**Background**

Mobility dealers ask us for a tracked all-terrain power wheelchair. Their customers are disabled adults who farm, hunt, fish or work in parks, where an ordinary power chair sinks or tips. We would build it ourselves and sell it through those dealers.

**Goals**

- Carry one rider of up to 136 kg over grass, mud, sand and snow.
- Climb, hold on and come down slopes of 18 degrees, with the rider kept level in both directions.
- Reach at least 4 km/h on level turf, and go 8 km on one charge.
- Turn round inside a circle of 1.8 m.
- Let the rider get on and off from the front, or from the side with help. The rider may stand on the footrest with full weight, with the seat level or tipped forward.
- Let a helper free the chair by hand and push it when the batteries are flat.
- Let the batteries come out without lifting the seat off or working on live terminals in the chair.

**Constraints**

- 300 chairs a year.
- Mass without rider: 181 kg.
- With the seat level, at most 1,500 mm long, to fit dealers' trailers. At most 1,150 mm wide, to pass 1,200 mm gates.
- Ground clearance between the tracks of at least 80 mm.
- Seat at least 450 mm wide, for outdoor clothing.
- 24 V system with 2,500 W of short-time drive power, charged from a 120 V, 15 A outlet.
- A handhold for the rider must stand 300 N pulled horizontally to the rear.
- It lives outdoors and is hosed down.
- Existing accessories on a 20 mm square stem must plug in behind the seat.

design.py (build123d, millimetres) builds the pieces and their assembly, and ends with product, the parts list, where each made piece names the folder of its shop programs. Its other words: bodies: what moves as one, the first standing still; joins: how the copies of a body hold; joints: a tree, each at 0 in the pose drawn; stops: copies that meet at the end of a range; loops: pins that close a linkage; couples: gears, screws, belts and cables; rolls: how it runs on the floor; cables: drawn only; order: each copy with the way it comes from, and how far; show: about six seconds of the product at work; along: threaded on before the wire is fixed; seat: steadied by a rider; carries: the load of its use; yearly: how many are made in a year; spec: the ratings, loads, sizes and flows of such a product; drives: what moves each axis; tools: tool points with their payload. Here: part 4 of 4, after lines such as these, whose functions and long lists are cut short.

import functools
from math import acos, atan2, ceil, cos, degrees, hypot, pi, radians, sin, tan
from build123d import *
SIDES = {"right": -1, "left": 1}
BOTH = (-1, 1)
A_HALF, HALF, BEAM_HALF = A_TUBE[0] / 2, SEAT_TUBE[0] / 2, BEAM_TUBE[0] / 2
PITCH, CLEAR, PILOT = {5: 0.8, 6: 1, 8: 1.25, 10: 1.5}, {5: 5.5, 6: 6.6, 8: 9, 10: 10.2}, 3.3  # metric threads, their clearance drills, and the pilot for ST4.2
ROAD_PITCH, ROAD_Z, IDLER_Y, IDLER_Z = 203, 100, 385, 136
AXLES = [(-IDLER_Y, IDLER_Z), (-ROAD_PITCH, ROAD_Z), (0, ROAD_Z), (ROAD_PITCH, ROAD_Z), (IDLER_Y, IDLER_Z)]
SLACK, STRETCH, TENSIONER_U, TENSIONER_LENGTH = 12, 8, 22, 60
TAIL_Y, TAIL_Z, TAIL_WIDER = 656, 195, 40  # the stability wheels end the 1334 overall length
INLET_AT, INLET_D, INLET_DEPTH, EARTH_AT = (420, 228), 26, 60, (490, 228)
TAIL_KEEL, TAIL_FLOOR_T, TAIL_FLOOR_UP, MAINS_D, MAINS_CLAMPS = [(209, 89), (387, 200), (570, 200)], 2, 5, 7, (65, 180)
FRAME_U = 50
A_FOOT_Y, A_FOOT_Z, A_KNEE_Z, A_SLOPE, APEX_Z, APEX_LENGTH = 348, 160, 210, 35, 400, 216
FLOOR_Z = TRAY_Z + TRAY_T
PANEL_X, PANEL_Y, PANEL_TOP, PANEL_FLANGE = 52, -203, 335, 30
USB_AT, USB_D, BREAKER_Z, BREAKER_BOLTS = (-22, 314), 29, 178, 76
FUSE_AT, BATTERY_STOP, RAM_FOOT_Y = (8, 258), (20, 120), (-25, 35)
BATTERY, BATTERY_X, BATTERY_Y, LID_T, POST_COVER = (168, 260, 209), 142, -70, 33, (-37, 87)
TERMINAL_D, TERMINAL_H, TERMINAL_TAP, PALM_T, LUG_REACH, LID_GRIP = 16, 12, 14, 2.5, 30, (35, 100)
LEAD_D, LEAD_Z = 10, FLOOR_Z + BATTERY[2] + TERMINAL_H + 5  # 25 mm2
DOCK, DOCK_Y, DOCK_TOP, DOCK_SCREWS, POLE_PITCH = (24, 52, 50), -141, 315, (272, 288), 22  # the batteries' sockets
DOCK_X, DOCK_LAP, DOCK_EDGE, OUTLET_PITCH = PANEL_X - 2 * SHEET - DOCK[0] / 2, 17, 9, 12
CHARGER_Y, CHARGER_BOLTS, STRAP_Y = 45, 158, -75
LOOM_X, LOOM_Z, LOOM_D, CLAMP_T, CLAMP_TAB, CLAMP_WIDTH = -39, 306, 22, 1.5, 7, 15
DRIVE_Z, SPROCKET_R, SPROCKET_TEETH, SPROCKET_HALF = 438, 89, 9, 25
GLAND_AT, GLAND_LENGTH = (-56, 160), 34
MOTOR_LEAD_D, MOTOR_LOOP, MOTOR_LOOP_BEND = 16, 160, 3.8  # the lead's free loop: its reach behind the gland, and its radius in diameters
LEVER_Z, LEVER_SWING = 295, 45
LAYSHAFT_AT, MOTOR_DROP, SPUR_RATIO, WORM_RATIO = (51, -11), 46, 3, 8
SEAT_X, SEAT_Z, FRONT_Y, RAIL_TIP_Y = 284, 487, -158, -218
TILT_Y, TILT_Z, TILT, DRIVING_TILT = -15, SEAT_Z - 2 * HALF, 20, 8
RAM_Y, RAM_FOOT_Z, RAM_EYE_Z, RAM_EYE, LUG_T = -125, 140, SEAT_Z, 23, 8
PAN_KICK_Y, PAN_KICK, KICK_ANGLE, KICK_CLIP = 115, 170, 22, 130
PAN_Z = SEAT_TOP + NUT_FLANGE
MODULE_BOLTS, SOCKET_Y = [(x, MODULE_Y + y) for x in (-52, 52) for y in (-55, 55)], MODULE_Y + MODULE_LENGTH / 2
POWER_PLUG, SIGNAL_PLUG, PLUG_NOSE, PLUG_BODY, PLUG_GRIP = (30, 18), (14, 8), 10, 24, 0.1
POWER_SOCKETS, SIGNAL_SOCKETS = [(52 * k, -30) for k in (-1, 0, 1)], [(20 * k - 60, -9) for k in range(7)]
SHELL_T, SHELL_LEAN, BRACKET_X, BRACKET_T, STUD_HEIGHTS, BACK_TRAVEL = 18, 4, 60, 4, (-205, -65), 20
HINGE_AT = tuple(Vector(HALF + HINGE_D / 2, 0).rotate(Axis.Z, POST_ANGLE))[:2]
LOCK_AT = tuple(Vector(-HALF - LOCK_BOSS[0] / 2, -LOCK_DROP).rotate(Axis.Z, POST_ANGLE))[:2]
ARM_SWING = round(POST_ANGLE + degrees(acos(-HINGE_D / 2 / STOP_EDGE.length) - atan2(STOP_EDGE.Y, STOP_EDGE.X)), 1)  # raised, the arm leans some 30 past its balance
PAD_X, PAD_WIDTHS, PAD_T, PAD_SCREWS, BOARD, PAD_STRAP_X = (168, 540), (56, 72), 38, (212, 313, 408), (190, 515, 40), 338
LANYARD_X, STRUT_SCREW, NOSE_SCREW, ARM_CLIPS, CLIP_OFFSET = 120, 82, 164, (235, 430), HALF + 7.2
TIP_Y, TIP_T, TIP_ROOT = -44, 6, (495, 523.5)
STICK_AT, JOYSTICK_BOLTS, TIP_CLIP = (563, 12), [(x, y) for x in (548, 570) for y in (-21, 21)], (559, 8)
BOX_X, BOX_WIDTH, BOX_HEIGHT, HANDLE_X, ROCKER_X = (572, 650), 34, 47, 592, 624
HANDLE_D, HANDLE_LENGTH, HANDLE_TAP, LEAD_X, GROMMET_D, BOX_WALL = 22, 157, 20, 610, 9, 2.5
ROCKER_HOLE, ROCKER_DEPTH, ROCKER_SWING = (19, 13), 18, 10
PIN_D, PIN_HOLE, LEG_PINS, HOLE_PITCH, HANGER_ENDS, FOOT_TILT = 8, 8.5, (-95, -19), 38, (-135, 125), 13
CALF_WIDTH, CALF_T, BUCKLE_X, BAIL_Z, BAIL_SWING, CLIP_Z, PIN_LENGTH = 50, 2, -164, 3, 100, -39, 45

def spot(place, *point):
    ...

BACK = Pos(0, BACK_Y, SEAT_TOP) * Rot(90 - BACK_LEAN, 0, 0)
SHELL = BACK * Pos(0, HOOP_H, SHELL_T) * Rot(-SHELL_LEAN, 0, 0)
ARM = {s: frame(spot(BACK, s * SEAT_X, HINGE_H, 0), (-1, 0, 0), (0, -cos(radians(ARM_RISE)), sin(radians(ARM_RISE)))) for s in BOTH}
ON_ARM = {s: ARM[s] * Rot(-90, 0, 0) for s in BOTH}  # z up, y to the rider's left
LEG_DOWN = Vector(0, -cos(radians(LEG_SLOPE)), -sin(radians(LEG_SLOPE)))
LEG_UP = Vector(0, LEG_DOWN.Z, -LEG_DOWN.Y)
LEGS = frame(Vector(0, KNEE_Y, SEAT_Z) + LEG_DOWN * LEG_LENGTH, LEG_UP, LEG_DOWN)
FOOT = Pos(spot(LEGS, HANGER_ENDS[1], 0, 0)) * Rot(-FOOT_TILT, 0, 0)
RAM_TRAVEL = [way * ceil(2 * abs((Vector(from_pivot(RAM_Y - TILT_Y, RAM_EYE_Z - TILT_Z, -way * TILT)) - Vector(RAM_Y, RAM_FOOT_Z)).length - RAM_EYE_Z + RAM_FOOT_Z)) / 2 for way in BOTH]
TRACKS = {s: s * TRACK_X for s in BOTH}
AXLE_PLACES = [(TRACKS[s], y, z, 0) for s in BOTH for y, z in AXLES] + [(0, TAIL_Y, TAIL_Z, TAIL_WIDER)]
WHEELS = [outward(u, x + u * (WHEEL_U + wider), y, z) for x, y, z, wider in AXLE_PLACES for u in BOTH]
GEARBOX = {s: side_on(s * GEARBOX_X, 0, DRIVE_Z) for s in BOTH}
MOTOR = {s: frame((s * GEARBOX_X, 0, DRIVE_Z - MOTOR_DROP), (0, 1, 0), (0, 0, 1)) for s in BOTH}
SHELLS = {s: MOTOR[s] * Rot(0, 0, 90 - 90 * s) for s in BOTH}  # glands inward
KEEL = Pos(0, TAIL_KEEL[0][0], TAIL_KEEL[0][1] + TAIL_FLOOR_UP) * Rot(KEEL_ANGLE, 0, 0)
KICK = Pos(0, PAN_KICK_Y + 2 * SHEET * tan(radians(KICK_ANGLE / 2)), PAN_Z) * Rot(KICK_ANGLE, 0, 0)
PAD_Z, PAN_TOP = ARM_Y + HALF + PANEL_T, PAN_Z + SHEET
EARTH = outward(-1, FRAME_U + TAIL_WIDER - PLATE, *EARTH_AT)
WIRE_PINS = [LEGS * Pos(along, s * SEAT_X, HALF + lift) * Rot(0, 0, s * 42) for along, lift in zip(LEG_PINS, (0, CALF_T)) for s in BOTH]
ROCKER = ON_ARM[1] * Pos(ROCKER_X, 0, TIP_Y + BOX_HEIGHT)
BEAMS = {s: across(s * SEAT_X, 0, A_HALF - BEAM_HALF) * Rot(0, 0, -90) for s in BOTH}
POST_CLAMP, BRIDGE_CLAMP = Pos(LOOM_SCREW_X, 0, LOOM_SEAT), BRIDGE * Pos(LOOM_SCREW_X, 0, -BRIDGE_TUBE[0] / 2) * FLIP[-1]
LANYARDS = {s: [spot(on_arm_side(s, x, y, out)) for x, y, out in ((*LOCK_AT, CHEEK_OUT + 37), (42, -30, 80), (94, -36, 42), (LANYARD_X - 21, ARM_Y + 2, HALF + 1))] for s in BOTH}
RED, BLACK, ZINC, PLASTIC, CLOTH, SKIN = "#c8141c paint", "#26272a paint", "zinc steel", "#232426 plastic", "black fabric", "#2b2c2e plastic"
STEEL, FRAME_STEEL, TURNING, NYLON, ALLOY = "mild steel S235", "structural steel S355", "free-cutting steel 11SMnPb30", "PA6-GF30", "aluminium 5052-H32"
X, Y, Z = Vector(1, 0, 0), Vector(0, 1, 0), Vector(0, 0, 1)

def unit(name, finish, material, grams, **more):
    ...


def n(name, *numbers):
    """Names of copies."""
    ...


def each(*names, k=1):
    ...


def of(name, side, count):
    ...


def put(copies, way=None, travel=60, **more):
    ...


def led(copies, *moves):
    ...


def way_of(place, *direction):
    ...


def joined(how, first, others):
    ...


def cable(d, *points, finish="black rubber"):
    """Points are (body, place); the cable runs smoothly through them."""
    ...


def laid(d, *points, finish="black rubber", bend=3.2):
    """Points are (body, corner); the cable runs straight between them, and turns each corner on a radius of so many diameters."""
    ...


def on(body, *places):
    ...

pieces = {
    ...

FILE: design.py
    "Bumper": unit("self-adhesive domed rubber bumper 32 x 8", "black rubber", "rubber EPDM", 6),
    "Arm glide": unit("self-adhesive nylon glide 20 x 2", PLASTIC, "PA6", 1),
    "Cable clip": unit("self-adhesive cable clip for 5 cable", PLASTIC, "PA6", 2),
    "Chassis plug": unit("ribbed plug for square tube 25 x 3", PLASTIC, "LDPE", 4), "Post plug": unit("ribbed plug for square tube 25 x 2", PLASTIC, "LDPE", 4),
    "Circlip": unit("internal circlip DIN 472 42 x 1.75", "blackened steel", "spring steel", 5, flexible=True),
    "Axle washer": unit("fender washer 10.5 x 32 x 3", ZINC, STEEL, 17), "Breaker washer": unit("fender washer 6.4 x 18 x 1.6", ZINC, STEEL, 3),
    "Gearbox key": unit("parallel key DIN 6885 A 6 x 6 x 70", "steel", "steel C45", 19),
    "Long key": unit("parallel key DIN 6885 A 6 x 6 x 50", "steel", "steel C45", 14), "Short key": unit("parallel key DIN 6885 A 6 x 6 x 22", "steel", "steel C45", 6),
    **{name: {"bought": standard} for name, standard in {
        "Bearing inner": "BEARING 6004", "Bearing outer": "BEARING 6004", "Stud": "STUD M6x18",
        "Ring screw": "ISO4026 M5x6", "Collar screw": "ISO4026 M6x6"}.items()},
    **{name: {"bought": standard, "finish": ZINC} for name, standard in {
        "Axle bolt": "ISO4017 M10x25", "Tensioner bolt": f"ISO4017 M10x{TENSIONER_LENGTH}", "Tensioner nut": "ISO4032 M10", "Pivot bolt": "ISO4017 M10x60",
        "End bolt": "ISO4017 M10x25", "Torque bolt": "ISO4017 M10x90", "Gearbox bolt": "ISO4017 M8x20", "Handle bolt": "ISO4017 M8x20", "Pillow bolt": "ISO4017 M8x25",
        "Pan screw": "ISO7380 M6x20", "Bar screw": "ISO7380 M6x20", "Earth screw": "ISO7380 M6x16", "Unit screw": "ISO7380 M5x12", "Long screw": "ISO7380 M5x35", "Washer M6": "ISO7089 M6",
        "Terminal bolt": "ISO4017 M8x12", "Socket screw": "ISO7380 M5x12",
        "Breaker bolt": "ISO4017 M6x40", "Pan bolt": "ISO7380 M6x40", "Clamp screw": "ISO7380 M5x16", "Box screw": "ISO7380 M5x20", "Bridge screw": "ISO7380 M5x45", "Thrust washer": "ISO7089 M14",
        **{f"Locknut M{d}": f"ISO7040 M{d}" for d in (5, 6, 10)}}.items()},
    "Tapping screw": {"bought": "TAPPING 4.2x13", "finish": "black zinc flake steel"},
}

# Every machine screw without a locknut or jam nut takes thread locker.
joins, chassis_steps = [], [put(n("Cross tube", 1, 2)), put("Tray hoop-1", -Y), put("Tray beam-1", Z), put("Belly plate-1", -Z), put(n("Tail plate", 1, 2), Y), put("Tail floor-1", -Z, 200), put("Bridge tube-1", Z)]
joins += joined("weld", "Cross tube-1", each("Tray hoop", "Battery tray")) + joined("weld", "Cross tube-2", n("Tail plate", 1, 2) + n("Battery tray"))
joins += joined("weld", "Cross tube-3", n("Tail plate", 1, 2)) + joined("weld", "Battery tray-1", each("Tray hoop", "Centre panel") + n("Ram foot", 1, 2))
joins += joined("weld", "Tray beam-1", each("Cross tube", "Tray hoop") + n("Ram foot", 1, 2)) + joined("weld", "Cross tube-1", n("Ram foot", 1, 2))
joins += joined("weld", "Battery tray-1", n("Battery stop", 1, 2, 3, 4)) + joined("weld", "Bridge tube-1", n("Tail plate", 1, 2)) + joined("crimp", "Centre panel-1", n("Rivet nut", 5, 6, 7, 8))
joins += joined("weld", "Tail floor-1", n("Tail plate", 1, 2) + n("Cross tube", 2)) + joined("weld", "Battery tray-1", n("Loom post")) + joined("press", "Bridge tube-1", n("Bridge plug", 1, 2))
joins += joined("weld", "Centre panel-1", n("Socket ear", 1, 2))
joins += joined("weld", "Belly plate-1", each("Cross tube", "Tray beam", "Tray hoop") + n("Rail plate", 1, 3))
for k, s in enumerate(BOTH, 1):
    rails, legs, bars, braces, lugs = of("Rail plate", k, 2), of("Frame leg", k, 4), of("Apex bar", k, 2), of("Leg brace", k, 2), of("Tie lug", k, 2)
    blocks = each("Tensioner block", "Leg block", k=k)
    for j in (0, 1):
        joins += joined("weld", rails[j], blocks + n("Cross tube", 1, 2)) + joined("weld", bars[j], legs[2 * j:2 * j + 2]) + joined("weld", lugs[j], [legs[2 * j]])
        joins += joined("weld", blocks[j], legs[j::2]) + joined("weld", braces[j], legs[j::2]) + joined("weld", legs[2 * j + 1], [f"Cross support-{k}", "Cross tube-3"])
    joins += joined("weld", f"Side plate-{k}", legs[2:]) + joined("weld", legs[1], n("Bridge tube"))
    joins += joined("weld", f"Motor beam-{k}", ["Cross tube-3", "Bridge tube-1"] + of("Pivot ear", k, 2))
    chassis_steps += [{"group": f"track frame {k}", "steps": [
        put(rails[0]), put(blocks, X * s), put(rails[1], X * s), put(legs[:2], Z), put(braces, X * s), put(legs[2:], X * s), put(bars, Z), put(lugs, X * s, 140),
        put(f"Cross support-{k}", X * s, 140), put(f"Side plate-{k}", X * s)]}, put(f"@track frame {k}", X * s, 140)]
chassis_steps += [put("Cross tube-3", X, 1000), put(n("Motor beam", 1, 2), Z, 300), put(n("Pivot ear", 1, 2, 3, 4), Z, 200),
                  put("Battery tray-1", -Y, 400), put(n("Ram foot", 1, 2) + n("Battery stop", 1, 2, 3, 4) + n("Loom post"), Z, 450), put("Centre panel-1", Z, 450), put(n("Socket ear", 1, 2), Z, 300)]

seat_rails = each("Right rail", "Left rail")
MODULE_PLUGS = n("Signal plug", *range(1, len(SIGNAL_SOCKETS) + 1)) + n("Motor plug", 1, 2) + n("Supply plug")
joins += joined("weld", "Front tube-1", seat_rails + n("Ram lug", 1, 2) + n("Front bar")) + joined("weld", "Back hoop-1", seat_rails + each("Crossbar", "Push hoop") + n("Back bracket", 1, 2))
joins += joined("weld", "Ram beam-1", seat_rails + n("Ram lug", 1, 2)) + joined("weld", "Back hoop-1", n("Hinge boss", 1, 2) + n("Lock boss", 1, 2) + n("Post gusset", 1, 2))
joins += joined("weld", "Crossbar-1", n("Back bracket", 1, 2)) + joined("weld", "Push hoop-1", n("Accessory socket", 1, 2) + n("Lock boss", 1, 2))
joins += joined("glue", "Ram beam-1", n("Seat damper", 5, 6)) + joined("glue", "Seat pan-1", n("Cable clip", 5, 6))
joins += joined("press", "Power module-1", MODULE_PLUGS)  # their seals and contacts grip; the latches are left out
joins += [link for k in (1, 2) for link in joined("press", f"Battery socket-{k}", n("Battery plug", k)) + joined("press", f"Battery lid-{k}", of("Terminal boot", k, 2))]
FORWARD, UP_BACK = way_of(BACK, 0, 0, 1), way_of(BACK, 0, 1, 0)
seat_steps = [put("Front tube-1"), put("Front bar-1", -Y), put(seat_rails, Y), put(n("Pivot block", 1, 2), -Z), put("Ram beam-1", Z), put(n("Ram lug", 1, 2), Z), put("Back hoop-1", Y),
              put(n("Hinge boss", 1, 2), FORWARD), put("Crossbar-1", -FORWARD), put("Push hoop-1", -FORWARD), put(n("Accessory socket", 1, 2), UP_BACK, 200),
              put(n("Back bracket", 1, 2), FORWARD, 100), put(n("Lock boss", 1, 2), -FORWARD), put(n("Post gusset", 1, 2), Z - Y),
              put(n("Pivot bush", 1, 3) + n("Hinge bush", 2, 4), -X, 30), put(n("Pivot bush", 2, 4) + n("Hinge bush", 1, 3), X, 30),
              put(n("Pivot sleeve", 3, 4), X, 45), put("Thrust washer-1", -X, 20), put("Thrust washer-2", X, 20), put(n("Post plug", 1, 2), -UP_BACK), put(n("Rivet nut", 1, 2, 3, 4), Z, 30)]
for k, s in enumerate(BOTH, 1):
    joins += joined("weld", f"Pivot block-{k}", [seat_rails[k - 1]]) + joined("press", f"Pivot block-{k}", of("Pivot bush", k, 2))
    joins += joined("crimp", seat_rails[k - 1], n("Rivet nut", k, k + 2)) + joined("weld", seat_rails[k - 1], n("Post gusset", k))
    joins += joined("press", f"Motor beam-{k}", of("Beam plug", k, 2)) + joined("press", f"Gear case-{k}", n("Gear cap", k)) + joined("press", f"Hinge boss-{k}", of("Hinge bush", k, 2))
    joins += joined("press", "Back hoop-1", n("Post plug", k)) + joined("glue", "Back hoop-1", of("Cable clip", k, 2)) + joined("glue", seat_rails[k - 1], n("Arm glide", k))
joins += [[tube, plug, "press"] for j, tube in enumerate(n("Cross tube", 1, 2, 3) + n("Cross support", 1, 2), 1) for plug in of("Chassis plug", j, 2)]
joins += joined("glue", "Seat pan-1", n("Seat cushion")) + joined("glue", "Back shell-1", n("Back cushion"))  # both pull off their self-adhesive hook-and-loop tape
joins += joined("press", "Back shell-1", n("Stud", 1, 2, 3, 4))  # self-clinching studs, whose heads are sunk into the sheet
joins += joined("tie", "Battery strap-1", n("Battery lid", 1, 2))  # drawn tight in its cam buckle
joins += joined("press", "Calf buckle-1", n("Calf strap"))  # the webbing is woven through the slide
joins += joined("sew", "Pocket back-1", each("Pocket bag", "Pocket flap")) + joined("sew", "Calf strap-1", n("Calf tail"))
joins += joined("press", "Handle post-1", n("Grip")) + joined("snap", "Switch box-1", n("Tilt rocker"))

joins += joined("weld", "Foot bar-1", n("Hanger", 1, 2) + n("Foot gusset", 1, 2) + n("Top gusset", 1, 2) + n("Foot plate"))

FOOT_LOCKS = [f"{row} {side} foot" for row in ("upper", "lower") for side in SIDES]
UNPINNED = {f"{name} {part}": travel for name in FOOT_LOCKS for part, travel in (("bail", BAIL_SWING), ("pin", 50))}
bodies = {
    "chassis": [],
    "seat": [*each("Front tube", "Front bar", "Right rail", "Left rail", "Ram beam", "Back hoop", "Crossbar", "Push hoop", "Seat pan", "Power module", "Seat cushion", "Seat cover", "Lap belt"),
             *[c for name in ("Pivot block", "Ram lug", "Post gusset", "Hinge boss", "Lock boss", "Accessory socket", "Back bracket", "Post plug", "Arm glide",
                              "Pan bolt", "Pan spacer") for c in n(name, 1, 2)],
             *[c for name in ("Pivot bush", "Hinge bush", "Pan screw", "Rivet nut") for c in n(name, 1, 2, 3, 4)],
             *[c for name in ("Seat damper", "Cable clip") for c in n(name, *range(1, 7))],
             *MODULE_PLUGS, *n("Unit screw", 4, 5, 6, 7), *n("Locknut M6", 4, 5), "Clevis bolt-2", "Locknut M10-4"],
    "back": each("Back shell", "Back cushion", "Back cover") + n("Stud", 1, 2, 3, 4) + n("Washer M6", 1, 2, 3, 4) + n("Locknut M6", 6, 7, 8, 9),
    "actuator": n("Actuator"), "actuator rod": n("Actuator rod"),
    "footrest": n("Hanger", 1, 2) + n("Foot gusset", 1, 2) + n("Top gusset", 1, 2) + each("Foot bar", "Foot plate") + n("Bumper", 1, 2),
    "calf strap": each("Calf strap", "Calf buckle", "Calf tail"),
    **{f"{name} {part}": n(f"Wire {part}", k) for k, name in enumerate(FOOT_LOCKS, 1) for part in ("pin", "bail")},
    "joystick": n("Joystick lever"), "rocker": n("Rocker paddle"),
}
joints = [
    # The actuator's stroke ends the tilt both ways: forward, at a standstill, the lowest footrest stays 10 above flat ground, and back the pan stays 20 above motors and brakes.
    {"name": "tilt", "type": "hinge", "on": "chassis", "moves": "seat", "at": [0, TILT_Y, TILT_Z], "axis": [1, 0, 0], "range": [-TILT, TILT]},
    {"name": "actuator swing", "type": "hinge", "on": "chassis", "moves": "actuator", "at": [0, RAM_Y, RAM_FOOT_Z], "axis": [1, 0, 0]},
    {"name": "actuator stroke", "type": "slide", "on": "actuator", "moves": "actuator rod", "at": [0, RAM_Y, RAM_EYE_Z], "axis": [0, 0, 1], "range": RAM_TRAVEL},
    {"name": "back height", "type": "slide", "on": "seat", "moves": "back", "at": spot(SHELL, 0, STUD_HEIGHTS[0], 0), "axis": way_of(SHELL, 0, 1, 0),
     "range": [-BACK_TRAVEL, BACK_TRAVEL], "holds_by": ["Washer M6-1", "Back bracket-1"]},
    # Each foot pin is kept in by its bail, which springs onto its tip
    *[{"name": f"{name} pin", "type": "slide", "on": "seat", "moves": f"{name} pin", "at": place.position, "axis": LEG_UP, "range": [0, 50], "comes_out": True,
       "after": {f"{name} bail": BAIL_SWING}, "holds_by": "hand"} for name, place in zip(FOOT_LOCKS, WIRE_PINS)],
    *[{"name": f"{name} bail", "type": "hinge", "on": f"{name} pin", "moves": f"{name} bail", "at": spot(place, 0, 0, BAIL_Z), "axis": way_of(place, 0, -1, 0), "range": [0, BAIL_SWING],
       "holds_by": each("Wire bail", "Wire pin", k=k)} for k, (name, place) in enumerate(zip(FOOT_LOCKS, WIRE_PINS), 1)],
    # The calf strap hangs on the lower pins and simply comes off with them
    {"name": "calf strap", "type": "slide", "on": "seat", "moves": "calf strap", "at": spot(LEGS, LEG_PINS[1], 0, HALF), "axis": LEG_UP, "range": [0, 5], "comes_out": True, "after": UNPINNED},
    {"name": "footrest", "type": "slide", "on": "seat", "moves": "footrest", "at": LEGS.position, "axis": LEG_DOWN, "range": [-2 * HOLE_PITCH - 1, -HANGER_ENDS[0]], "comes_out": True,
     "after": UNPINNED, "holds_by": ["Wire pin-1", "Hanger-1"]},
]
couples, drives, stops, arm_steps, gear_steps, motor_steps, track_steps = [], [], [], [], [], [], []
for k, (side, s) in enumerate(SIDES.items(), 1):
    arm, sprocket_body, out = f"{side} arm", f"{side} sprocket", X * s
    panel, tip = each("Right panel", "Left panel")[k - 1], each("Joystick plate", "Handle plate")[k - 1]
    cheeks, screws, up, ahead = of("Hinge cheek", k, 2), n("Tapping screw", *range(4 * k - 1, 4 * k + 3)), way_of(ARM[s], 0, 1, 0), way_of(ARM[s], 1, 0, 0)
    pocket, clips = each("Pocket back", "Pocket bag", "Pocket flap") if s < 0 else [], of("Cable clip", k + 3, 2)
    controls = n("Joystick") + n("Unit screw", 8, 9, 10, 11) if s < 0 else (each("Grommet", "Switch box", "Tilt rocker", "Handle post", "Grip", "Handle bolt")
                                                                            + n("Box screw", 1, 2, 3, 4) + n("Locknut M5", 7, 8, 9, 10))
    bodies[arm] = (each("Arm loop", "Arm strut", "Hinge block", "Hinge bolt", "Lanyard tab", "Tapping screw", "Pad board", "Arm pad", "Pad cover", "Pad strap", k=k) + cheeks + screws + [panel, tip]
                   + of("Lanyard crimp", k, 2) + of("Long screw", k, 3) + clips + [f"Cable clip-{k + 10}", f"Locknut M10-{k + 6}"] + pocket + controls)
    bodies[f"{side} arm pin"], bodies[f"{side} brake lever"] = n("Ring pin", k), n("Brake lever", k)
    bodies[sprocket_body] = (each("Drive shaft", "Sprocket", "Sprocket hub", "Long key", "Gearbox key", "Shaft collar", "Collar screw", "Output shaft", "End bolt", k=k)
                             + each("Axle washer", "Axle bolt", k=len(WHEELS) + k) + [c for name in ("Guide disc", "Pillow ring", "Ring screw", "Short key") for c in of(name, k, 2)])
    bodies[f"{side} layshaft"], bodies[f"{side} armature"] = n("Layshaft", k), each("Armature", "Worm", k=k)
    front = 1 + (k - 1) * len(AXLES)
    bodies[f"{side} idler axle"] = each("Axle", "Rail spacer", k=front) + [c for name in ("Wheel spacer", "Bearing inner", "Axle washer", "Axle bolt") for c in of(name, front, 2)]
    joins += joined("weld", f"Arm loop-{k}", each("Arm strut", "Hinge block", k=k) + [tip]) + joined("weld", f"Hinge block-{k}", cheeks)
    joins += joined("glue", f"Arm pad-{k}", each("Pad board", "Pad cover", k=k)) + joined("glue", f"Pad board-{k}", clips)
    joins += joined("tie", f"Pad strap-{k}", n("Pad cover", k))  # wrapped round the pad and closed on itself; its run under the pad is left out
    joins += joined("glue", tip, n("Cable clip", k + 10)) + joined("overmould", f"Sprocket-{k}", n("Sprocket hub", k))
    joins += joined("weld", f"Hanger-{k}", each("Foot gusset", "Top gusset", k=k)) + joined("glue", f"Foot gusset-{k}", n("Bumper", k))
    joints += [
        {"name": sprocket_body, "type": "hinge", "on": "chassis", "moves": sprocket_body, "at": [TRACKS[s], 0, DRIVE_Z], "axis": X},
        {"name": f"{side} layshaft", "type": "hinge", "on": "chassis", "moves": f"{side} layshaft", "at": spot(GEARBOX[s], *LAYSHAFT_AT), "axis": X},
        {"name": f"{side} armature", "type": "hinge", "on": "chassis", "moves": f"{side} armature", "at": spot(MOTOR[s], 0, 0, 180), "axis": Y},
        {"name": f"{side} brake lever", "type": "hinge", "on": "chassis", "moves": f"{side} brake lever", "at": spot(MOTOR[s], -40, 0, LEVER_Z), "axis": Z * s, "range": [0, LEVER_SWING],
         "holds_by": each("Brake lever", "Motor brake", k=k)},
        # The slots leave 8 more to the front, for a track that has stretched
        {"name": f"{side} tension", "type": "slide", "on": "chassis", "moves": f"{side} idler axle", "at": [TRACKS[s], -IDLER_Y, IDLER_Z], "axis": Y, "range": [0, SLACK],
         "after": {f"tensioner {j}": 360 * SLACK / PITCH[10] for j in (2 * k - 1, 2 * k)}, "holds_by": [f"Wheel spacer-{2 * front}", f"Rail plate-{3 * k - 2}"]},
        {"name": arm, "type": "hinge", "on": "seat", "moves": arm, "at": spot(ARM[s], *HINGE_AT), "axis": -X, "range": [0, ARM_SWING], "after": {f"{side} arm pin": 50},
         "holds_by": each("Ring pin", "Lock boss", k=k)},
        {"name": f"{side} arm pin", "type": "slide", "on": arm, "moves": f"{side} arm pin", "at": spot(ARM[s], *LOCK_AT), "axis": out, "range": [0, 50], "comes_out": True},
    ]
    for j, u in zip((2 * k - 1, 2 * k), BOTH):
        bodies[f"tensioner {j}"] = each("Tensioner bolt", "Tensioner nut", k=j)  # the jam nut is backed off first
        joints.append({"name": f"tensioner {j}", "type": "screw", "on": "chassis", "moves": f"tensioner {j}", "at": [TRACKS[s] + u * TENSIONER_U, -A_FOOT_Y, IDLER_Z], "axis": Y,
                       "pitch": PITCH[10], "range": [0, 360 * 36 / PITCH[10]], "comes_out": True})
    stops += [{"joint": arm, "at": 0, "between": each("Arm loop", "Arm glide", k=k)}, {"joint": arm, "at": ARM_SWING, "between": [f"Hinge block-{k}", "Back hoop-1"]}]
    couples += [{"follows": f"{side} layshaft", "drive": sprocket_body, "ratio": -SPUR_RATIO, "between": each("Layshaft", "Output shaft", k=k), "unit": True},
                {"follows": f"{side} armature", "drive": f"{side} layshaft", "ratio": WORM_RATIO, "between": each("Worm", "Layshaft", k=k), "unit": True}]
    # 0.063 N m/A, 24:1, 75%; 140 rpm is 4.8 km/h. Rated is the motor's 27 A, and level turf takes 15. The peak is the module's 120 A, at which the 70 long key bears 81 MPa.
    # With the rider, 20 degrees take 65 (57 A): 5 minutes, or 350 m, warm the armature's 1000 J/K by 72 K. 10 degrees take 40 (36 A): 17 minutes, or 1.3 km, warm it by 100 K.
    # Neither counts any cooling. Past 100 K the thermistor makes the module fold the current back.
    # The two brakes hold 1320 N at the tracks, and 20 degrees pull with 1110; the gears' friction comes on top. They slip before the tracks do.
    drives.append({"joint": sprocket_body, "by": each("Motor shell", "Armature", k=k), "rated": 30, "peak": 130, "speed": 840, "brake": True})

    discs, rings, pillows = of("Guide disc", k, 2), of("Pillow ring", k, 2), of("Pillow block", k, 2)
    gear_steps += [
        {"group": f"sprocket {k}", "steps": [put(f"Sprocket hub-{k}"), put(f"Sprocket-{k}", out)]},
        {"group": f"shaft {k}", "steps": [
            put(f"Drive shaft-{k}"), put(f"Long key-{k}", Z), put(f"@sprocket {k}", out, 130), put([pillows[0], rings[0]], -out, 220), put([pillows[1], rings[1]], out, 80),
            put(of("Ring screw", k, 2), -Z), put(of("Short key", k, 2), Z), put(discs[0], -out, 190),
            put(f"Shaft collar-{k}", -out, 160), put(f"Collar screw-{k}", -Z), put(f"Gearbox key-{k}", Z)]},
        led(f"@shaft {k}", -Y * 45, Z * 300), put(of("Pillow bolt", k, 4), Z, 150)]
    motor_steps += [
        {"group": f"gearmotor {k}", "steps": [
            put(each("Gear case", "Output shaft", "Layshaft", "Worm", k=k)), put(each("Motor shell", "Armature", k=k), Y), put(each("Motor brake", "Brake lever", k=k), Y),
            put(of("Tie bolt", k, 2), Y, 220), put(f"Torque arm-{k}", out), put(of("Gearbox bolt", k, 3), out), put(f"Torque bush-{k}", out, 20)]},
        led(f"@gearmotor {k}", -out * 76, Y * 700), put(f"End bolt-{k}", -out, 40), put(f"Gear cap-{k}", -out, 20), put(f"Pivot sleeve-{k}", -out, 40), put(f"Torque bolt-{k}", -out, 100),
        led(f"Locknut M10-{k}", out * 23, Z * 700)]
    track_steps += [put(f"Track-{k}", out, 200), put(discs[1], out), put(f"Axle washer-{len(WHEELS) + k}", out), put(f"Axle bolt-{len(WHEELS) + k}", out)]
    fittings = [put(["Joystick-1", "Joystick lever-1"], up, 100), put(n("Unit screw", 8, 9, 10, 11), -up, 30)] if s < 0 else [
        put("Grommet-1", up, 20), put("Handle post-1", up), put("Handle bolt-1", -up, 30), put("Switch box-1", up, 180), put(n("Box screw", 1, 2, 3, 4), up, 160),
        put(n("Locknut M5", 7, 8, 9, 10), -up, 30), put(each("Tilt rocker", "Rocker paddle"), up, 130), put("Grip-1", up, 130)]
    hung = [{"group": "pocket", "steps": [put(pocket[0]), put(pocket[1], out), put(pocket[2], out)]}, put("@pocket", out)] if pocket else []
    arm_steps += [
        {"group": arm, "steps": [
            put(f"Arm loop-{k}"), put(f"Arm strut-{k}", out), put(f"Hinge block-{k}", -ahead), put(cheeks[0], X), put(cheeks[1], -X), put(tip, ahead), put(panel, out), *hung,
            put(screws, out), {"group": f"pad {k}", "steps": [put(f"Arm pad-{k}"), put(f"Pad board-{k}", -up), put(f"Pad cover-{k}", in_place="opened"), put(f"Pad strap-{k}", in_place="wound")]},
            put(f"@pad {k}", up), put(of("Long screw", k, 3) + clips, -up, 40), put(f"Cable clip-{k + 10}", -up, 15), put(f"Lanyard tab-{k}", out), put(f"Tapping screw-{k}", out), *fittings]},
        led(f"@{arm}", ahead * 120, up * 700), put(f"Hinge bolt-{k}", out, 70), put(f"Locknut M10-{k + 6}", -out, 20), put(f"Ring pin-{k}", out), put(of("Lanyard crimp", k, 2), out)]
# The stick's gimbal and centring spring are inside the unit, and it doesn't twist
joints.append({"name": "joystick", "type": "ball", "on": "right arm", "moves": "joystick", "at": spot(ARM[-1], *STICK_AT), "axis": way_of(ARM[-1], 0, 1, 0), "range": [-15, 15],
               "holds_by": each("Joystick lever", "Joystick")})
joints.append({"name": "rocker", "type": "hinge", "on": "left arm", "moves": "rocker", "at": ROCKER.position, "axis": X, "range": [-ROCKER_SWING, ROCKER_SWING],
               "holds_by": each("Rocker paddle", "Tilt rocker")})
# The actuator pushes with 4500 N, 97 to 112 from the pivot; the whole rider on the foot plate loads it with 6200 of the 9000 N that it holds. Its self-locking screw is the brake
drives.append({"joint": "tilt", "by": ["Actuator-1", "Actuator rod-1"], "rated": 420, "peak": 420, "speed": 4, "brake": True})

wheel_groups, inner_steps, outer_steps, axle_steps = [], [], [], []
for k, place in enumerate(WHEELS, 1):
    x, y, z, tail = AXLE_PLACES[(k - 1) // 2]
    side, out, name = (1 if x < 0 else 2), way_of(place, 0, 0, 1), f"wheel {k}"
    bodies[name] = each("Wheel", "Tyre", "Bearing outer", "Circlip", k=k)
    joins += joined("press", f"Wheel-{k}", n("Bearing outer", k)) + joined("overmould", f"Tyre-{k}", n("Wheel", k))
    joints.append({"name": name, "type": "hinge", "on": f"{list(SIDES)[side - 1]} idler axle" if y == -IDLER_Y else "chassis", "moves": name, "at": place.position, "axis": X})
    if not tail:
        couples.append({"follows": name, "drive": f"{list(SIDES)[side - 1]} sprocket", "between": [f"Tyre-{k}", f"Sprocket-{side}"], "belt": f"Track-{side}"})
    wheel_groups.append({"group": name, "steps": [put(f"Wheel-{k}"), put(f"Tyre-{k}", out), put(each("Bearing outer", "Bearing inner", k=k), -out, 40), put(f"Circlip-{k}", -out, 30)]})
    (outer_steps if out.X * x > 0 else inner_steps).extend(led(c, out * 35, -Z * 220) for c in (f"Wheel spacer-{k}", f"@{name}", f"Axle washer-{k}", f"Axle bolt-{k}"))
for k, s in enumerate(BOTH, 1):
    axle_steps += [put(of("Rail spacer", k, len(AXLES)), -Z, 100), put(of("Axle", k, len(AXLES)), X * s, 170)]
    for j in (2 * k - 1, 2 * k):
        axle_steps += [{"group": f"tensioner {j}", "steps": [put(f"Tensioner bolt-{j}"), put(f"Tensioner nut-{j}", -Y)]}, led(f"@tensioner {j}", Y * 40, -Z * 100)]

FOOT_UP, SHELL_OUT, UP_SLOPE = way_of(FOOT, 0, 0, 1), way_of(SHELL, 0, 0, 1), way_of(BEAMS[1], 1, 0, 0)
KEEL_UP, UNDER_BRIDGE = way_of(KEEL, 0, 0, 1), way_of(BRIDGE_CLAMP, 0, 0, 1)
order = [
    {"group": "chassis", "steps": chassis_steps}, put("@chassis"), put(n("Chassis plug", 1, 3, 5, 7, 9) + n("Bridge plug", 1), -X, 20),
    put(n("Chassis plug", 2, 4, 6, 8, 10) + n("Bridge plug", 2), X, 20), put(n("Beam plug", 1, 3), -UP_SLOPE), put(n("Beam plug", 2, 4), UP_SLOPE, 30),
    *axle_steps, put("Tail spacer-1", Y), put("Tail axle-1", X, 260), *wheel_groups, *inner_steps,
    put("Charge inlet-1", X, 80), led("Inlet nut-1", -X * 60, Z * 80), put("Earth screw-1", X), put("Ring terminal-1", -X, 20), put("Locknut M6-3", -X, 20),
    put(n("Mains clamp", 1, 2), KEEL_UP, 20), put(n("Clamp screw", 2, 3), -KEEL_UP, 30), put(n("Locknut M5", 4, 5), KEEL_UP, 20),
    put("Loom clamp-2", UNDER_BRIDGE, 20), put("Bridge screw-1", -UNDER_BRIDGE), put("Locknut M5-6", UNDER_BRIDGE, 20),
    put("Breaker-1", -Y), put(n("Breaker washer", 1, 2), -Y), put(n("Breaker bolt", 1, 2), -Y), led(n("Locknut M6", 1, 2), Y * 20, Z * 400), put("USB outlet-1", -Y), led("USB nut-1", Y * 35, Z * 60),
    put(n("Rivet nut", 5, 6, 7, 8), -Y), led("Fuse holder-1", Y * 40, Z * 300), put("Unit screw-3", -Y),
    led("Charger-1", Z * 21, X * 26, Z * 400), put(n("Unit screw", 1, 2), Z, 400), put(n("Locknut M5", 1, 2), -Z), put("Loom clamp-1", Z), put("Clamp screw-1", Z), put("Locknut M5-3", -Z, 12),
    put(["Actuator-1", "Actuator rod-1"], Z, 400), led("Clevis bolt-1", -X * 70, Z * 400), put("Locknut M10-3", X, 20),
    put(n("Battery socket", 1, 2), Z, 150), put(n("Socket screw", 1, 2), -X, 30), put(n("Socket screw", 3, 4), X, 30), *gear_steps,
    {"group": "seat frame", "steps": seat_steps}, put("@seat frame", Z, 400),
    put(n("Locknut M10", 5, 6), Z, 120), put("Pivot bolt-1", X, 70), put("Pivot bolt-2", -X, 70), put("Clevis bolt-2", -X), put("Locknut M10-4", X, 20),
    *motor_steps, *track_steps, *outer_steps,
    put(n("Seat damper", *range(1, 7)) + n("Pan spacer", 1, 2) + n("Arm glide", 1, 2), Z, 30), put(n("Cable clip", 1, 2), X, 30), put(n("Cable clip", 3, 4), -X, 30),
    {"group": "pan", "steps": [put("Seat pan-1"), put("Power module-1", -Z), put(n("Unit screw", 4, 5, 6, 7), Z), put(n("Cable clip", 5, 6), -Z)]}, led("@pan", Z * 70, -Y * 600),
    put(n("Pan bolt", 1, 2) + n("Pan screw", 1, 2), Z), put(n("Locknut M6", 4, 5), -Z, 20),
    {"group": "cushion", "steps": [put("Seat cushion-1"), put("Seat cover-1", in_place="opened")]}, led("@cushion", Z * 8, -Y * 700),
    put("Lap belt-1", in_place="threaded"), put(n("Pan screw", 3, 4), Z),  # the belt is laid over the cushion
    {"group": "back cushion", "steps": [put("Back cushion-1"), put("Back cover-1", in_place="opened")]},
    {"group": "back", "steps": [put("Back shell-1"), put(n("Stud", 1, 2, 3, 4), SHELL_OUT), put("@back cushion", SHELL_OUT, 120)]}, put("@back", SHELL_OUT, 600),
    put(n("Washer M6", 1, 2, 3, 4), -SHELL_OUT, 30), put(n("Locknut M6", 6, 7, 8, 9), -SHELL_OUT, 30), *arm_steps,
    # Each battery gets its two leads and boots on the bench; nothing on the chair is live until the two plugs go in.
    *[{"group": f"battery {k}", "steps": [put(each("Battery case", "Battery lid", k=k) + of("Battery terminal", k, 2)),
                                          *[put(of(name, k, 2), Z) for name in ("Battery lug", "Terminal bolt", "Terminal boot")]]} for k in (1, 2)],
    put("@battery 1", -Y, 700), put("@battery 2", -Y, 700), put("Battery strap-1", in_place="tied"),
    put(n("Battery bar", 1, 2), -Y), put(n("Bar screw", 1, 2, 3, 4), -Y), put(MODULE_PLUGS, Y, 30), led(n("Battery plug", 1, 2), Z * 55, -Y * 400),
    {"group": "footrest", "steps": [put("Foot bar-1"), put(n("Hanger", 1, 2), -LEG_DOWN), put(n("Foot gusset", 1, 2), -FOOT_UP), put(n("Top gusset", 1, 2), way_of(FOOT, 0, -1, 0)),
                                    put("Foot plate-1", FOOT_UP, 200), put(n("Bumper", 1, 2), -FOOT_UP)]},
    put("@footrest", LEG_DOWN, 160), {"group": "calf strap", "steps": [put("Calf strap-1"), put("Calf buckle-1", -X, 180), put("Calf tail-1", LEG_UP, 20)]}, put("@calf strap", LEG_UP),
    put(n("Wire pin", 1, 2, 3, 4), LEG_UP),
    *[put(f"Wire bail-{k}", way_of(place, 0, -1, 0), 20, turn={"at": spot(place, 0, 0, BAIL_Z), "axis": way_of(place, 0, -1, 0), "angle": BAIL_SWING}) for k, place in enumerate(WIRE_PINS, 1)],
]

POST_X, CHARGER_TOP, STUD_Y = BATTERY_X + POST_COVER[0], FLOOR_Z + 150, PANEL_Y + 12
FRONT_LUG, REAR_LUG, PLUG_REAR = BATTERY_Y - POST_COVER[1] + LUG_REACH, BATTERY_Y + POST_COVER[1] - LUG_REACH, DOCK_Y + DOCK[1] / 2 + 1
FRONT_POLE, REAR_POLE, POLE_Z, LINK_Z = DOCK_Y - POLE_PITCH / 2, DOCK_Y + POLE_PITCH / 2, DOCK_TOP - DOCK[2], DOCK_TOP - DOCK[2] - 34
LINK_BOW = 7  # the series link hangs forward, clear of the actuator
POWER_ENDS, SIGNAL_ENDS = [[Vector(x, SOCKET_Y + PLUG_BODY, PAN_Z + z) for x, z in sockets] for sockets in (POWER_SOCKETS, SIGNAL_SOCKETS)]
MAINS_END, UNDER_TIP = Vector(FRAME_U + TAIL_WIDER - INLET_DEPTH, *INLET_AT), TIP_Y - TIP_T - 4.5


def arm_lead(s, start):
    """From an arm's tip, through the clips under plate and pad, in a slack loop inside the hinge, down the post, behind the cushion and through a clip under the pan to its plug.
    The loop lies behind the back's wing, clear of the inner cheek, and stays slack through the arm's whole swing"""
    arm, inside, end = "right arm" if s < 0 else "left arm", s * (SEAT_X - HALF - 4.5), SIGNAL_ENDS[0 if s < 0 else -1]
    clipped = [(x + run, PAD_Z - 4.5, CLIP_OFFSET) for x in ARM_CLIPS[::-1] for run in (20, -20)]
    along = [(544, UNDER_TIP, TIP_CLIP[1]), (528, UNDER_TIP, 17), (488, UNDER_TIP, 18), *clipped[:2], (PAD_STRAP_X, -33, 18), *clipped[2:], (140, -33, 19), (85, -38, 38), (40, -14, 92)]
    down = [(68, 322, 4), (0, 260, 0), (0, 200, 0), (0, 170, 16), (0, 138, 16), (0, 118, 0), (0, 88, 0)]
    under = [spot(KICK, end.X, KICK_CLIP + run, -4.5) for run in (45, -30)]
    return (on(arm, *start, *[spot(ARM[s], x, y, s * u) for x, y, u in along])
            + on("seat", *[spot(BACK, inside - s * gap, h, t) for gap, h, t in down], (s * 232, 306, 570), (s * 80, 306, 570), *under, end + Y * 30, end))


def battery_leads(s):
    """A battery's own two leads, from its lugs to its plug; they lie slack enough for the plug to be lifted onto the lid."""
    outer, inner = [s * (DOCK_X + way * OUTLET_PITCH / 2) for way in (1, -1)]
    front = [(s * POST_X, FRONT_LUG), (s * POST_X, -70), (outer, -70), (outer, PLUG_REAR)]
    rear = [(s * POST_X, REAR_LUG), (s * POST_X, -55), (inner, -55), (inner, PLUG_REAR)]
    return [laid(LEAD_D, *on("chassis", *[(x, y, LEAD_Z) for x, y in run]), finish=finish) for run, finish in zip((front, rear), ("red rubber", "black rubber")[::s])]


def motor_lead(s):
    """From a motor's gland to its plug, in a free loop that takes up the tilt. It is tightest with the seat fully reclined, at 3.7 diameters."""
    gland, end = Vector(spot(SHELLS[s], 0, GLAND_AT[0], GLAND_AT[1] + GLAND_LENGTH)), POWER_ENDS[1 + s]
    rear = gland + Y * MOTOR_LOOP
    return laid(MOTOR_LEAD_D, *on("chassis", gland, rear), *on("seat", (end.X, rear.Y, end.Z), end), bend=MOTOR_LOOP_BEND)


def loomed(aside, above, plug):
    """One cable's way in the loom: through the clamps on the post and under the bridge, then in a free loop that takes up the tilt, to its plug."""
    x, slope = LOOM_X + aside, radians(A_SLOPE)
    y, z = spot(BRIDGE_CLAMP, 0, 0, LOOM_D / 2 + CLAMP_T - above)[1:]
    rise, run = LOOM_Z + above - z, 48 - 2 * above
    return (on("chassis", (x, y - rise / tan(slope), z + rise), (x, y + run, z - run * tan(slope)), ((x + plug.X) / 2, 240 - 2 * above, 320))
            + on("seat", (plug.X, 225 - above, plug.Z), plug))

# Supply rails
#   24 V: two 12 V 70 Ah batteries, each with two leads and a 200 A plug of its own. Plugs and sockets are alike: the rear pole is plus, the front pole minus.
#     The series link joins the left socket's minus to the right one's plus. The left plus goes through the 150 A breaker below, and the right minus directly,
#     to the power module's 200 A supply plug (25 mm2, good for 170 A). A 20 degree climb draws 115 A; breaker, leads and plugs carry the 240 A peak for the 10 s that the module allows it.
#   24 V from the breaker's load stud, through the 20 A blade fuse beside it to the module's accessory input: tilt and USB outlet (2.5 mm2).  5 V 3 A: made inside the USB outlet.
#   120 V mains: live, neutral and earth from the inlet's cord grip, through two clamps on the tail floor, to the fused charger, and a second earth wire from the inlet
#     to its own screw on the frame. The 24 V side is isolated from the frame.
#   12 V 10 A from each of the charger's banks, by a twin lead to the two poles of one battery socket, and fused there; the charger's inhibit line to the power module.
# Loads and inputs, each on a plug of its own
#   Each motor (27 A continuous, 57 A climbing, 120 A for 10 s): one bridge of the power module, by two 10 mm2 cores. The same 16 lead carries its brake (0.3 A), lever switch and thermistor.
#   The seven signal plugs, from the right: the joystick's bus, the accessory output to the USB outlet, the tilt channel (8 A), the charger's inhibit, the actuator's potentiometer,
#     the accessory input, and the tilt rocker's three wires.
# Stops and limits, set in the power module. Its inclinometer reads the seat's lean; less the tilt that the potentiometer reads, that is the ground's slope.
#   The stick let go, the on/off key, or a fault that leaves the bridges working: the motors brake on a ramp of 1.5 m/s2, then the brakes fall and the main relay opens.
#   Only a lost supply or the failsafe drops the brakes at speed. At the speeds below the chair then rocks onto its front idlers, 15 degrees at most, and settles back.
#   Downhill: 3.2 km/h from 5 degrees, 1.6 km/h from 12, and only with the seat level or reclined.
#   Under way the tilt stops at 8 degrees forward, where the lowest footrest is 95 above the ground and still higher than the belly. The last 12 degrees, for getting on and off,
#     run only at a standstill, and driving is inhibited until the seat is back at 8. With either sensor lost the chair only creeps.
cables = [
    *battery_leads(-1), *battery_leads(1),
    laid(LEAD_D, *on("chassis", (DOCK_X, FRONT_POLE, POLE_Z), (DOCK_X, FRONT_POLE - LINK_BOW, LINK_Z), (-DOCK_X, REAR_POLE - LINK_BOW, LINK_Z), (-DOCK_X, REAR_POLE, POLE_Z))),
    laid(LEAD_D, *on("chassis", (DOCK_X, REAR_POLE, POLE_Z), (46, REAR_POLE, BREAKER_Z), (15, STUD_Y, BREAKER_Z)), finish="red rubber"),
    laid(LEAD_D, *on("chassis", (-15, STUD_Y, BREAKER_Z), (-42, -150, BREAKER_Z), (-42, -46, BREAKER_Z), (LOOM_X + 5, -42, LOOM_Z - 3)), *loomed(5, -3, POWER_ENDS[1] + X * POLE_PITCH / 2),
         finish="red rubber"),
    laid(LEAD_D, *on("chassis", (-DOCK_X, FRONT_POLE, POLE_Z), (-42, FRONT_POLE, LINK_Z), (-48, -62, LINK_Z), (LOOM_X - 5, -60, LOOM_Z - 3)), *loomed(-5, -3, POWER_ENDS[1] - X * POLE_PITCH / 2)),
    *[motor_lead(s) for s in BOTH],
    laid(4.5, *arm_lead(-1, [spot(ON_ARM[-1], x, TIP_CLIP[1], z) for x, z in ((612, -26), (604, UNDER_TIP))])),
    laid(4.5, *arm_lead(1, [spot(ROCKER, 0, 0, -ROCKER_DEPTH), *[spot(ON_ARM[1], x, y, TIP_Y + z) for x, y, z in ((ROCKER_X, 0, 21), (LEAD_X, 0, 12), (LEAD_X, 0, -24), (587, -5, -24))],
                            spot(ON_ARM[1], 576, -TIP_CLIP[1], UNDER_TIP)])),
    laid(5, *on("actuator", (-16, RAM_Y + 68, LOOM_Z + 2)), *on("chassis", (LOOM_X, -44, LOOM_Z + 4)), *loomed(0, 3, SIGNAL_ENDS[2])),
    laid(3, *on("actuator", (-4, RAM_Y + 72, LOOM_Z - 2)), *on("chassis", (LOOM_X + 5, -26, LOOM_Z + 5.5)), *loomed(5, 5.5, SIGNAL_ENDS[4])),
    laid(4, *on("chassis", (-10, STUD_Y - 4, BREAKER_Z + 2), (FUSE_AT[0], STUD_Y - 4, 205), (FUSE_AT[0], STUD_Y - 4, FUSE_AT[1] - 8)), finish="red rubber"),
    laid(4, *on("chassis", (2, PANEL_Y + 31, 262), (-23, -146, 252), (-23, -120, 252), (-44, -100, 256), (-44, -88, LOOM_Z + 5.5)), *loomed(-5, 5.5, SIGNAL_ENDS[5]), finish="red rubber"),
    laid(4, *on("chassis", (-14, PANEL_Y + 32, USB_AT[1]), (-14, -152, USB_AT[1]), (-14, -152, 258), (-24, -124, 258), (-41, -106, 262), (LOOM_X - 1, -104, LOOM_Z + 8.8)), *loomed(0, 8.8, SIGNAL_ENDS[1])),
    *[laid(6, *on("chassis", (s * 22, -24, 250), (s * DOCK_X, -72, 250), (s * DOCK_X, -92, POLE_Z + 14), (s * DOCK_X, PLUG_REAR - 1, POLE_Z + 14))) for s in BOTH],
    laid(3, *on("chassis", (-20, 30, CHARGER_TOP), (-20, 30, LOOM_Z - 9), (LOOM_X, 70, LOOM_Z - 9)), *loomed(0, -9, SIGNAL_ENDS[3])),
    laid(MAINS_D, *on("chassis", MAINS_END, (0, *INLET_AT), *[spot(KEEL, 0, run, TAIL_FLOOR_T + CLAMP_T + MAINS_D / 2) for run in (198, 30)], (0, 150, 190), (0, CHARGER_Y + 66, 190))),
    laid(3, *on("chassis", spot(EARTH, -22, 0, 2.9), spot(EARTH, -38, 0, 2.9), MAINS_END + (-14, 32, 4), MAINS_END + (-14, 4, 4), MAINS_END + (0, 4, 4)), finish="green rubber"),
    *[cable(1.6, *on(f"{side} arm pin", LANYARDS[s][0]), *on(f"{side} arm", *LANYARDS[s][1:]), finish="stainless steel") for side, s in SIDES.items()],
]

product = {
    "name": "Tracked all-terrain power wheelchair",
    "yearly": 300,
    "pieces": pieces, "bodies": bodies, "joins": joins, "joints": joints, "stops": stops, "couples": couples, "drives": drives, "cables": cables, "order": order,
    "loops": [{"between": ["actuator rod", "seat"], "at": [0, RAM_Y, RAM_EYE_Z], "axis": [1, 0, 0]}],
    "rolls": {"along": [0, -1, 0], "wheels": [["wheel 5", "Tyre-5"], ["wheel 16", "Tyre-16"]], "driven_by": "wheel 5"},
    "tools": [{"on": "Seat cushion-1", "at": [0, 30, 815], "payload_kg": 136}],  # at the rider's centre of gravity
    "carries": [{"on": ["Seat cushion-1"], "newtons": 1335}, {"on": ["Foot plate-1"], "newtons": 1335}],
    "seat": "Seat cushion-1",
    "spec": {"size": [1334, None, None], "grams": 181000, "volts": 24, "watts": 2500,
             "loads": [{"joint": "right sprocket", "newton_metres": 70}, {"on": "Grip-1", "newtons": 300, "way": [0, 1, 0]}]},
    "show": [
        {"move": {"right arm pin": 50, "left arm pin": 50}, "seconds": 0.3}, {"move": {"right arm": ARM_SWING, "left arm": ARM_SWING}, "seconds": 0.9},
        {"move": {"right arm": 0, "left arm": 0}, "seconds": 0.9}, {"move": {"right arm pin": 0, "left arm pin": 0, "joystick.tilt": 12}, "seconds": 0.3},
        {"move": {"right sprocket": 300, "left sprocket": 300, "tilt": -TILT, "rocker": -ROCKER_SWING}, "seconds": 1.6},
        {"move": {"right sprocket": 600, "left sprocket": 600, "tilt": DRIVING_TILT, "rocker": ROCKER_SWING}, "seconds": 1.3},
        {"move": {"joystick.tilt": 0}, "seconds": 0.2}, {"move": {"tilt": TILT}, "seconds": 0.5}, {"move": {"tilt": 0, "rocker": 0}, "seconds": 0.7}],
}
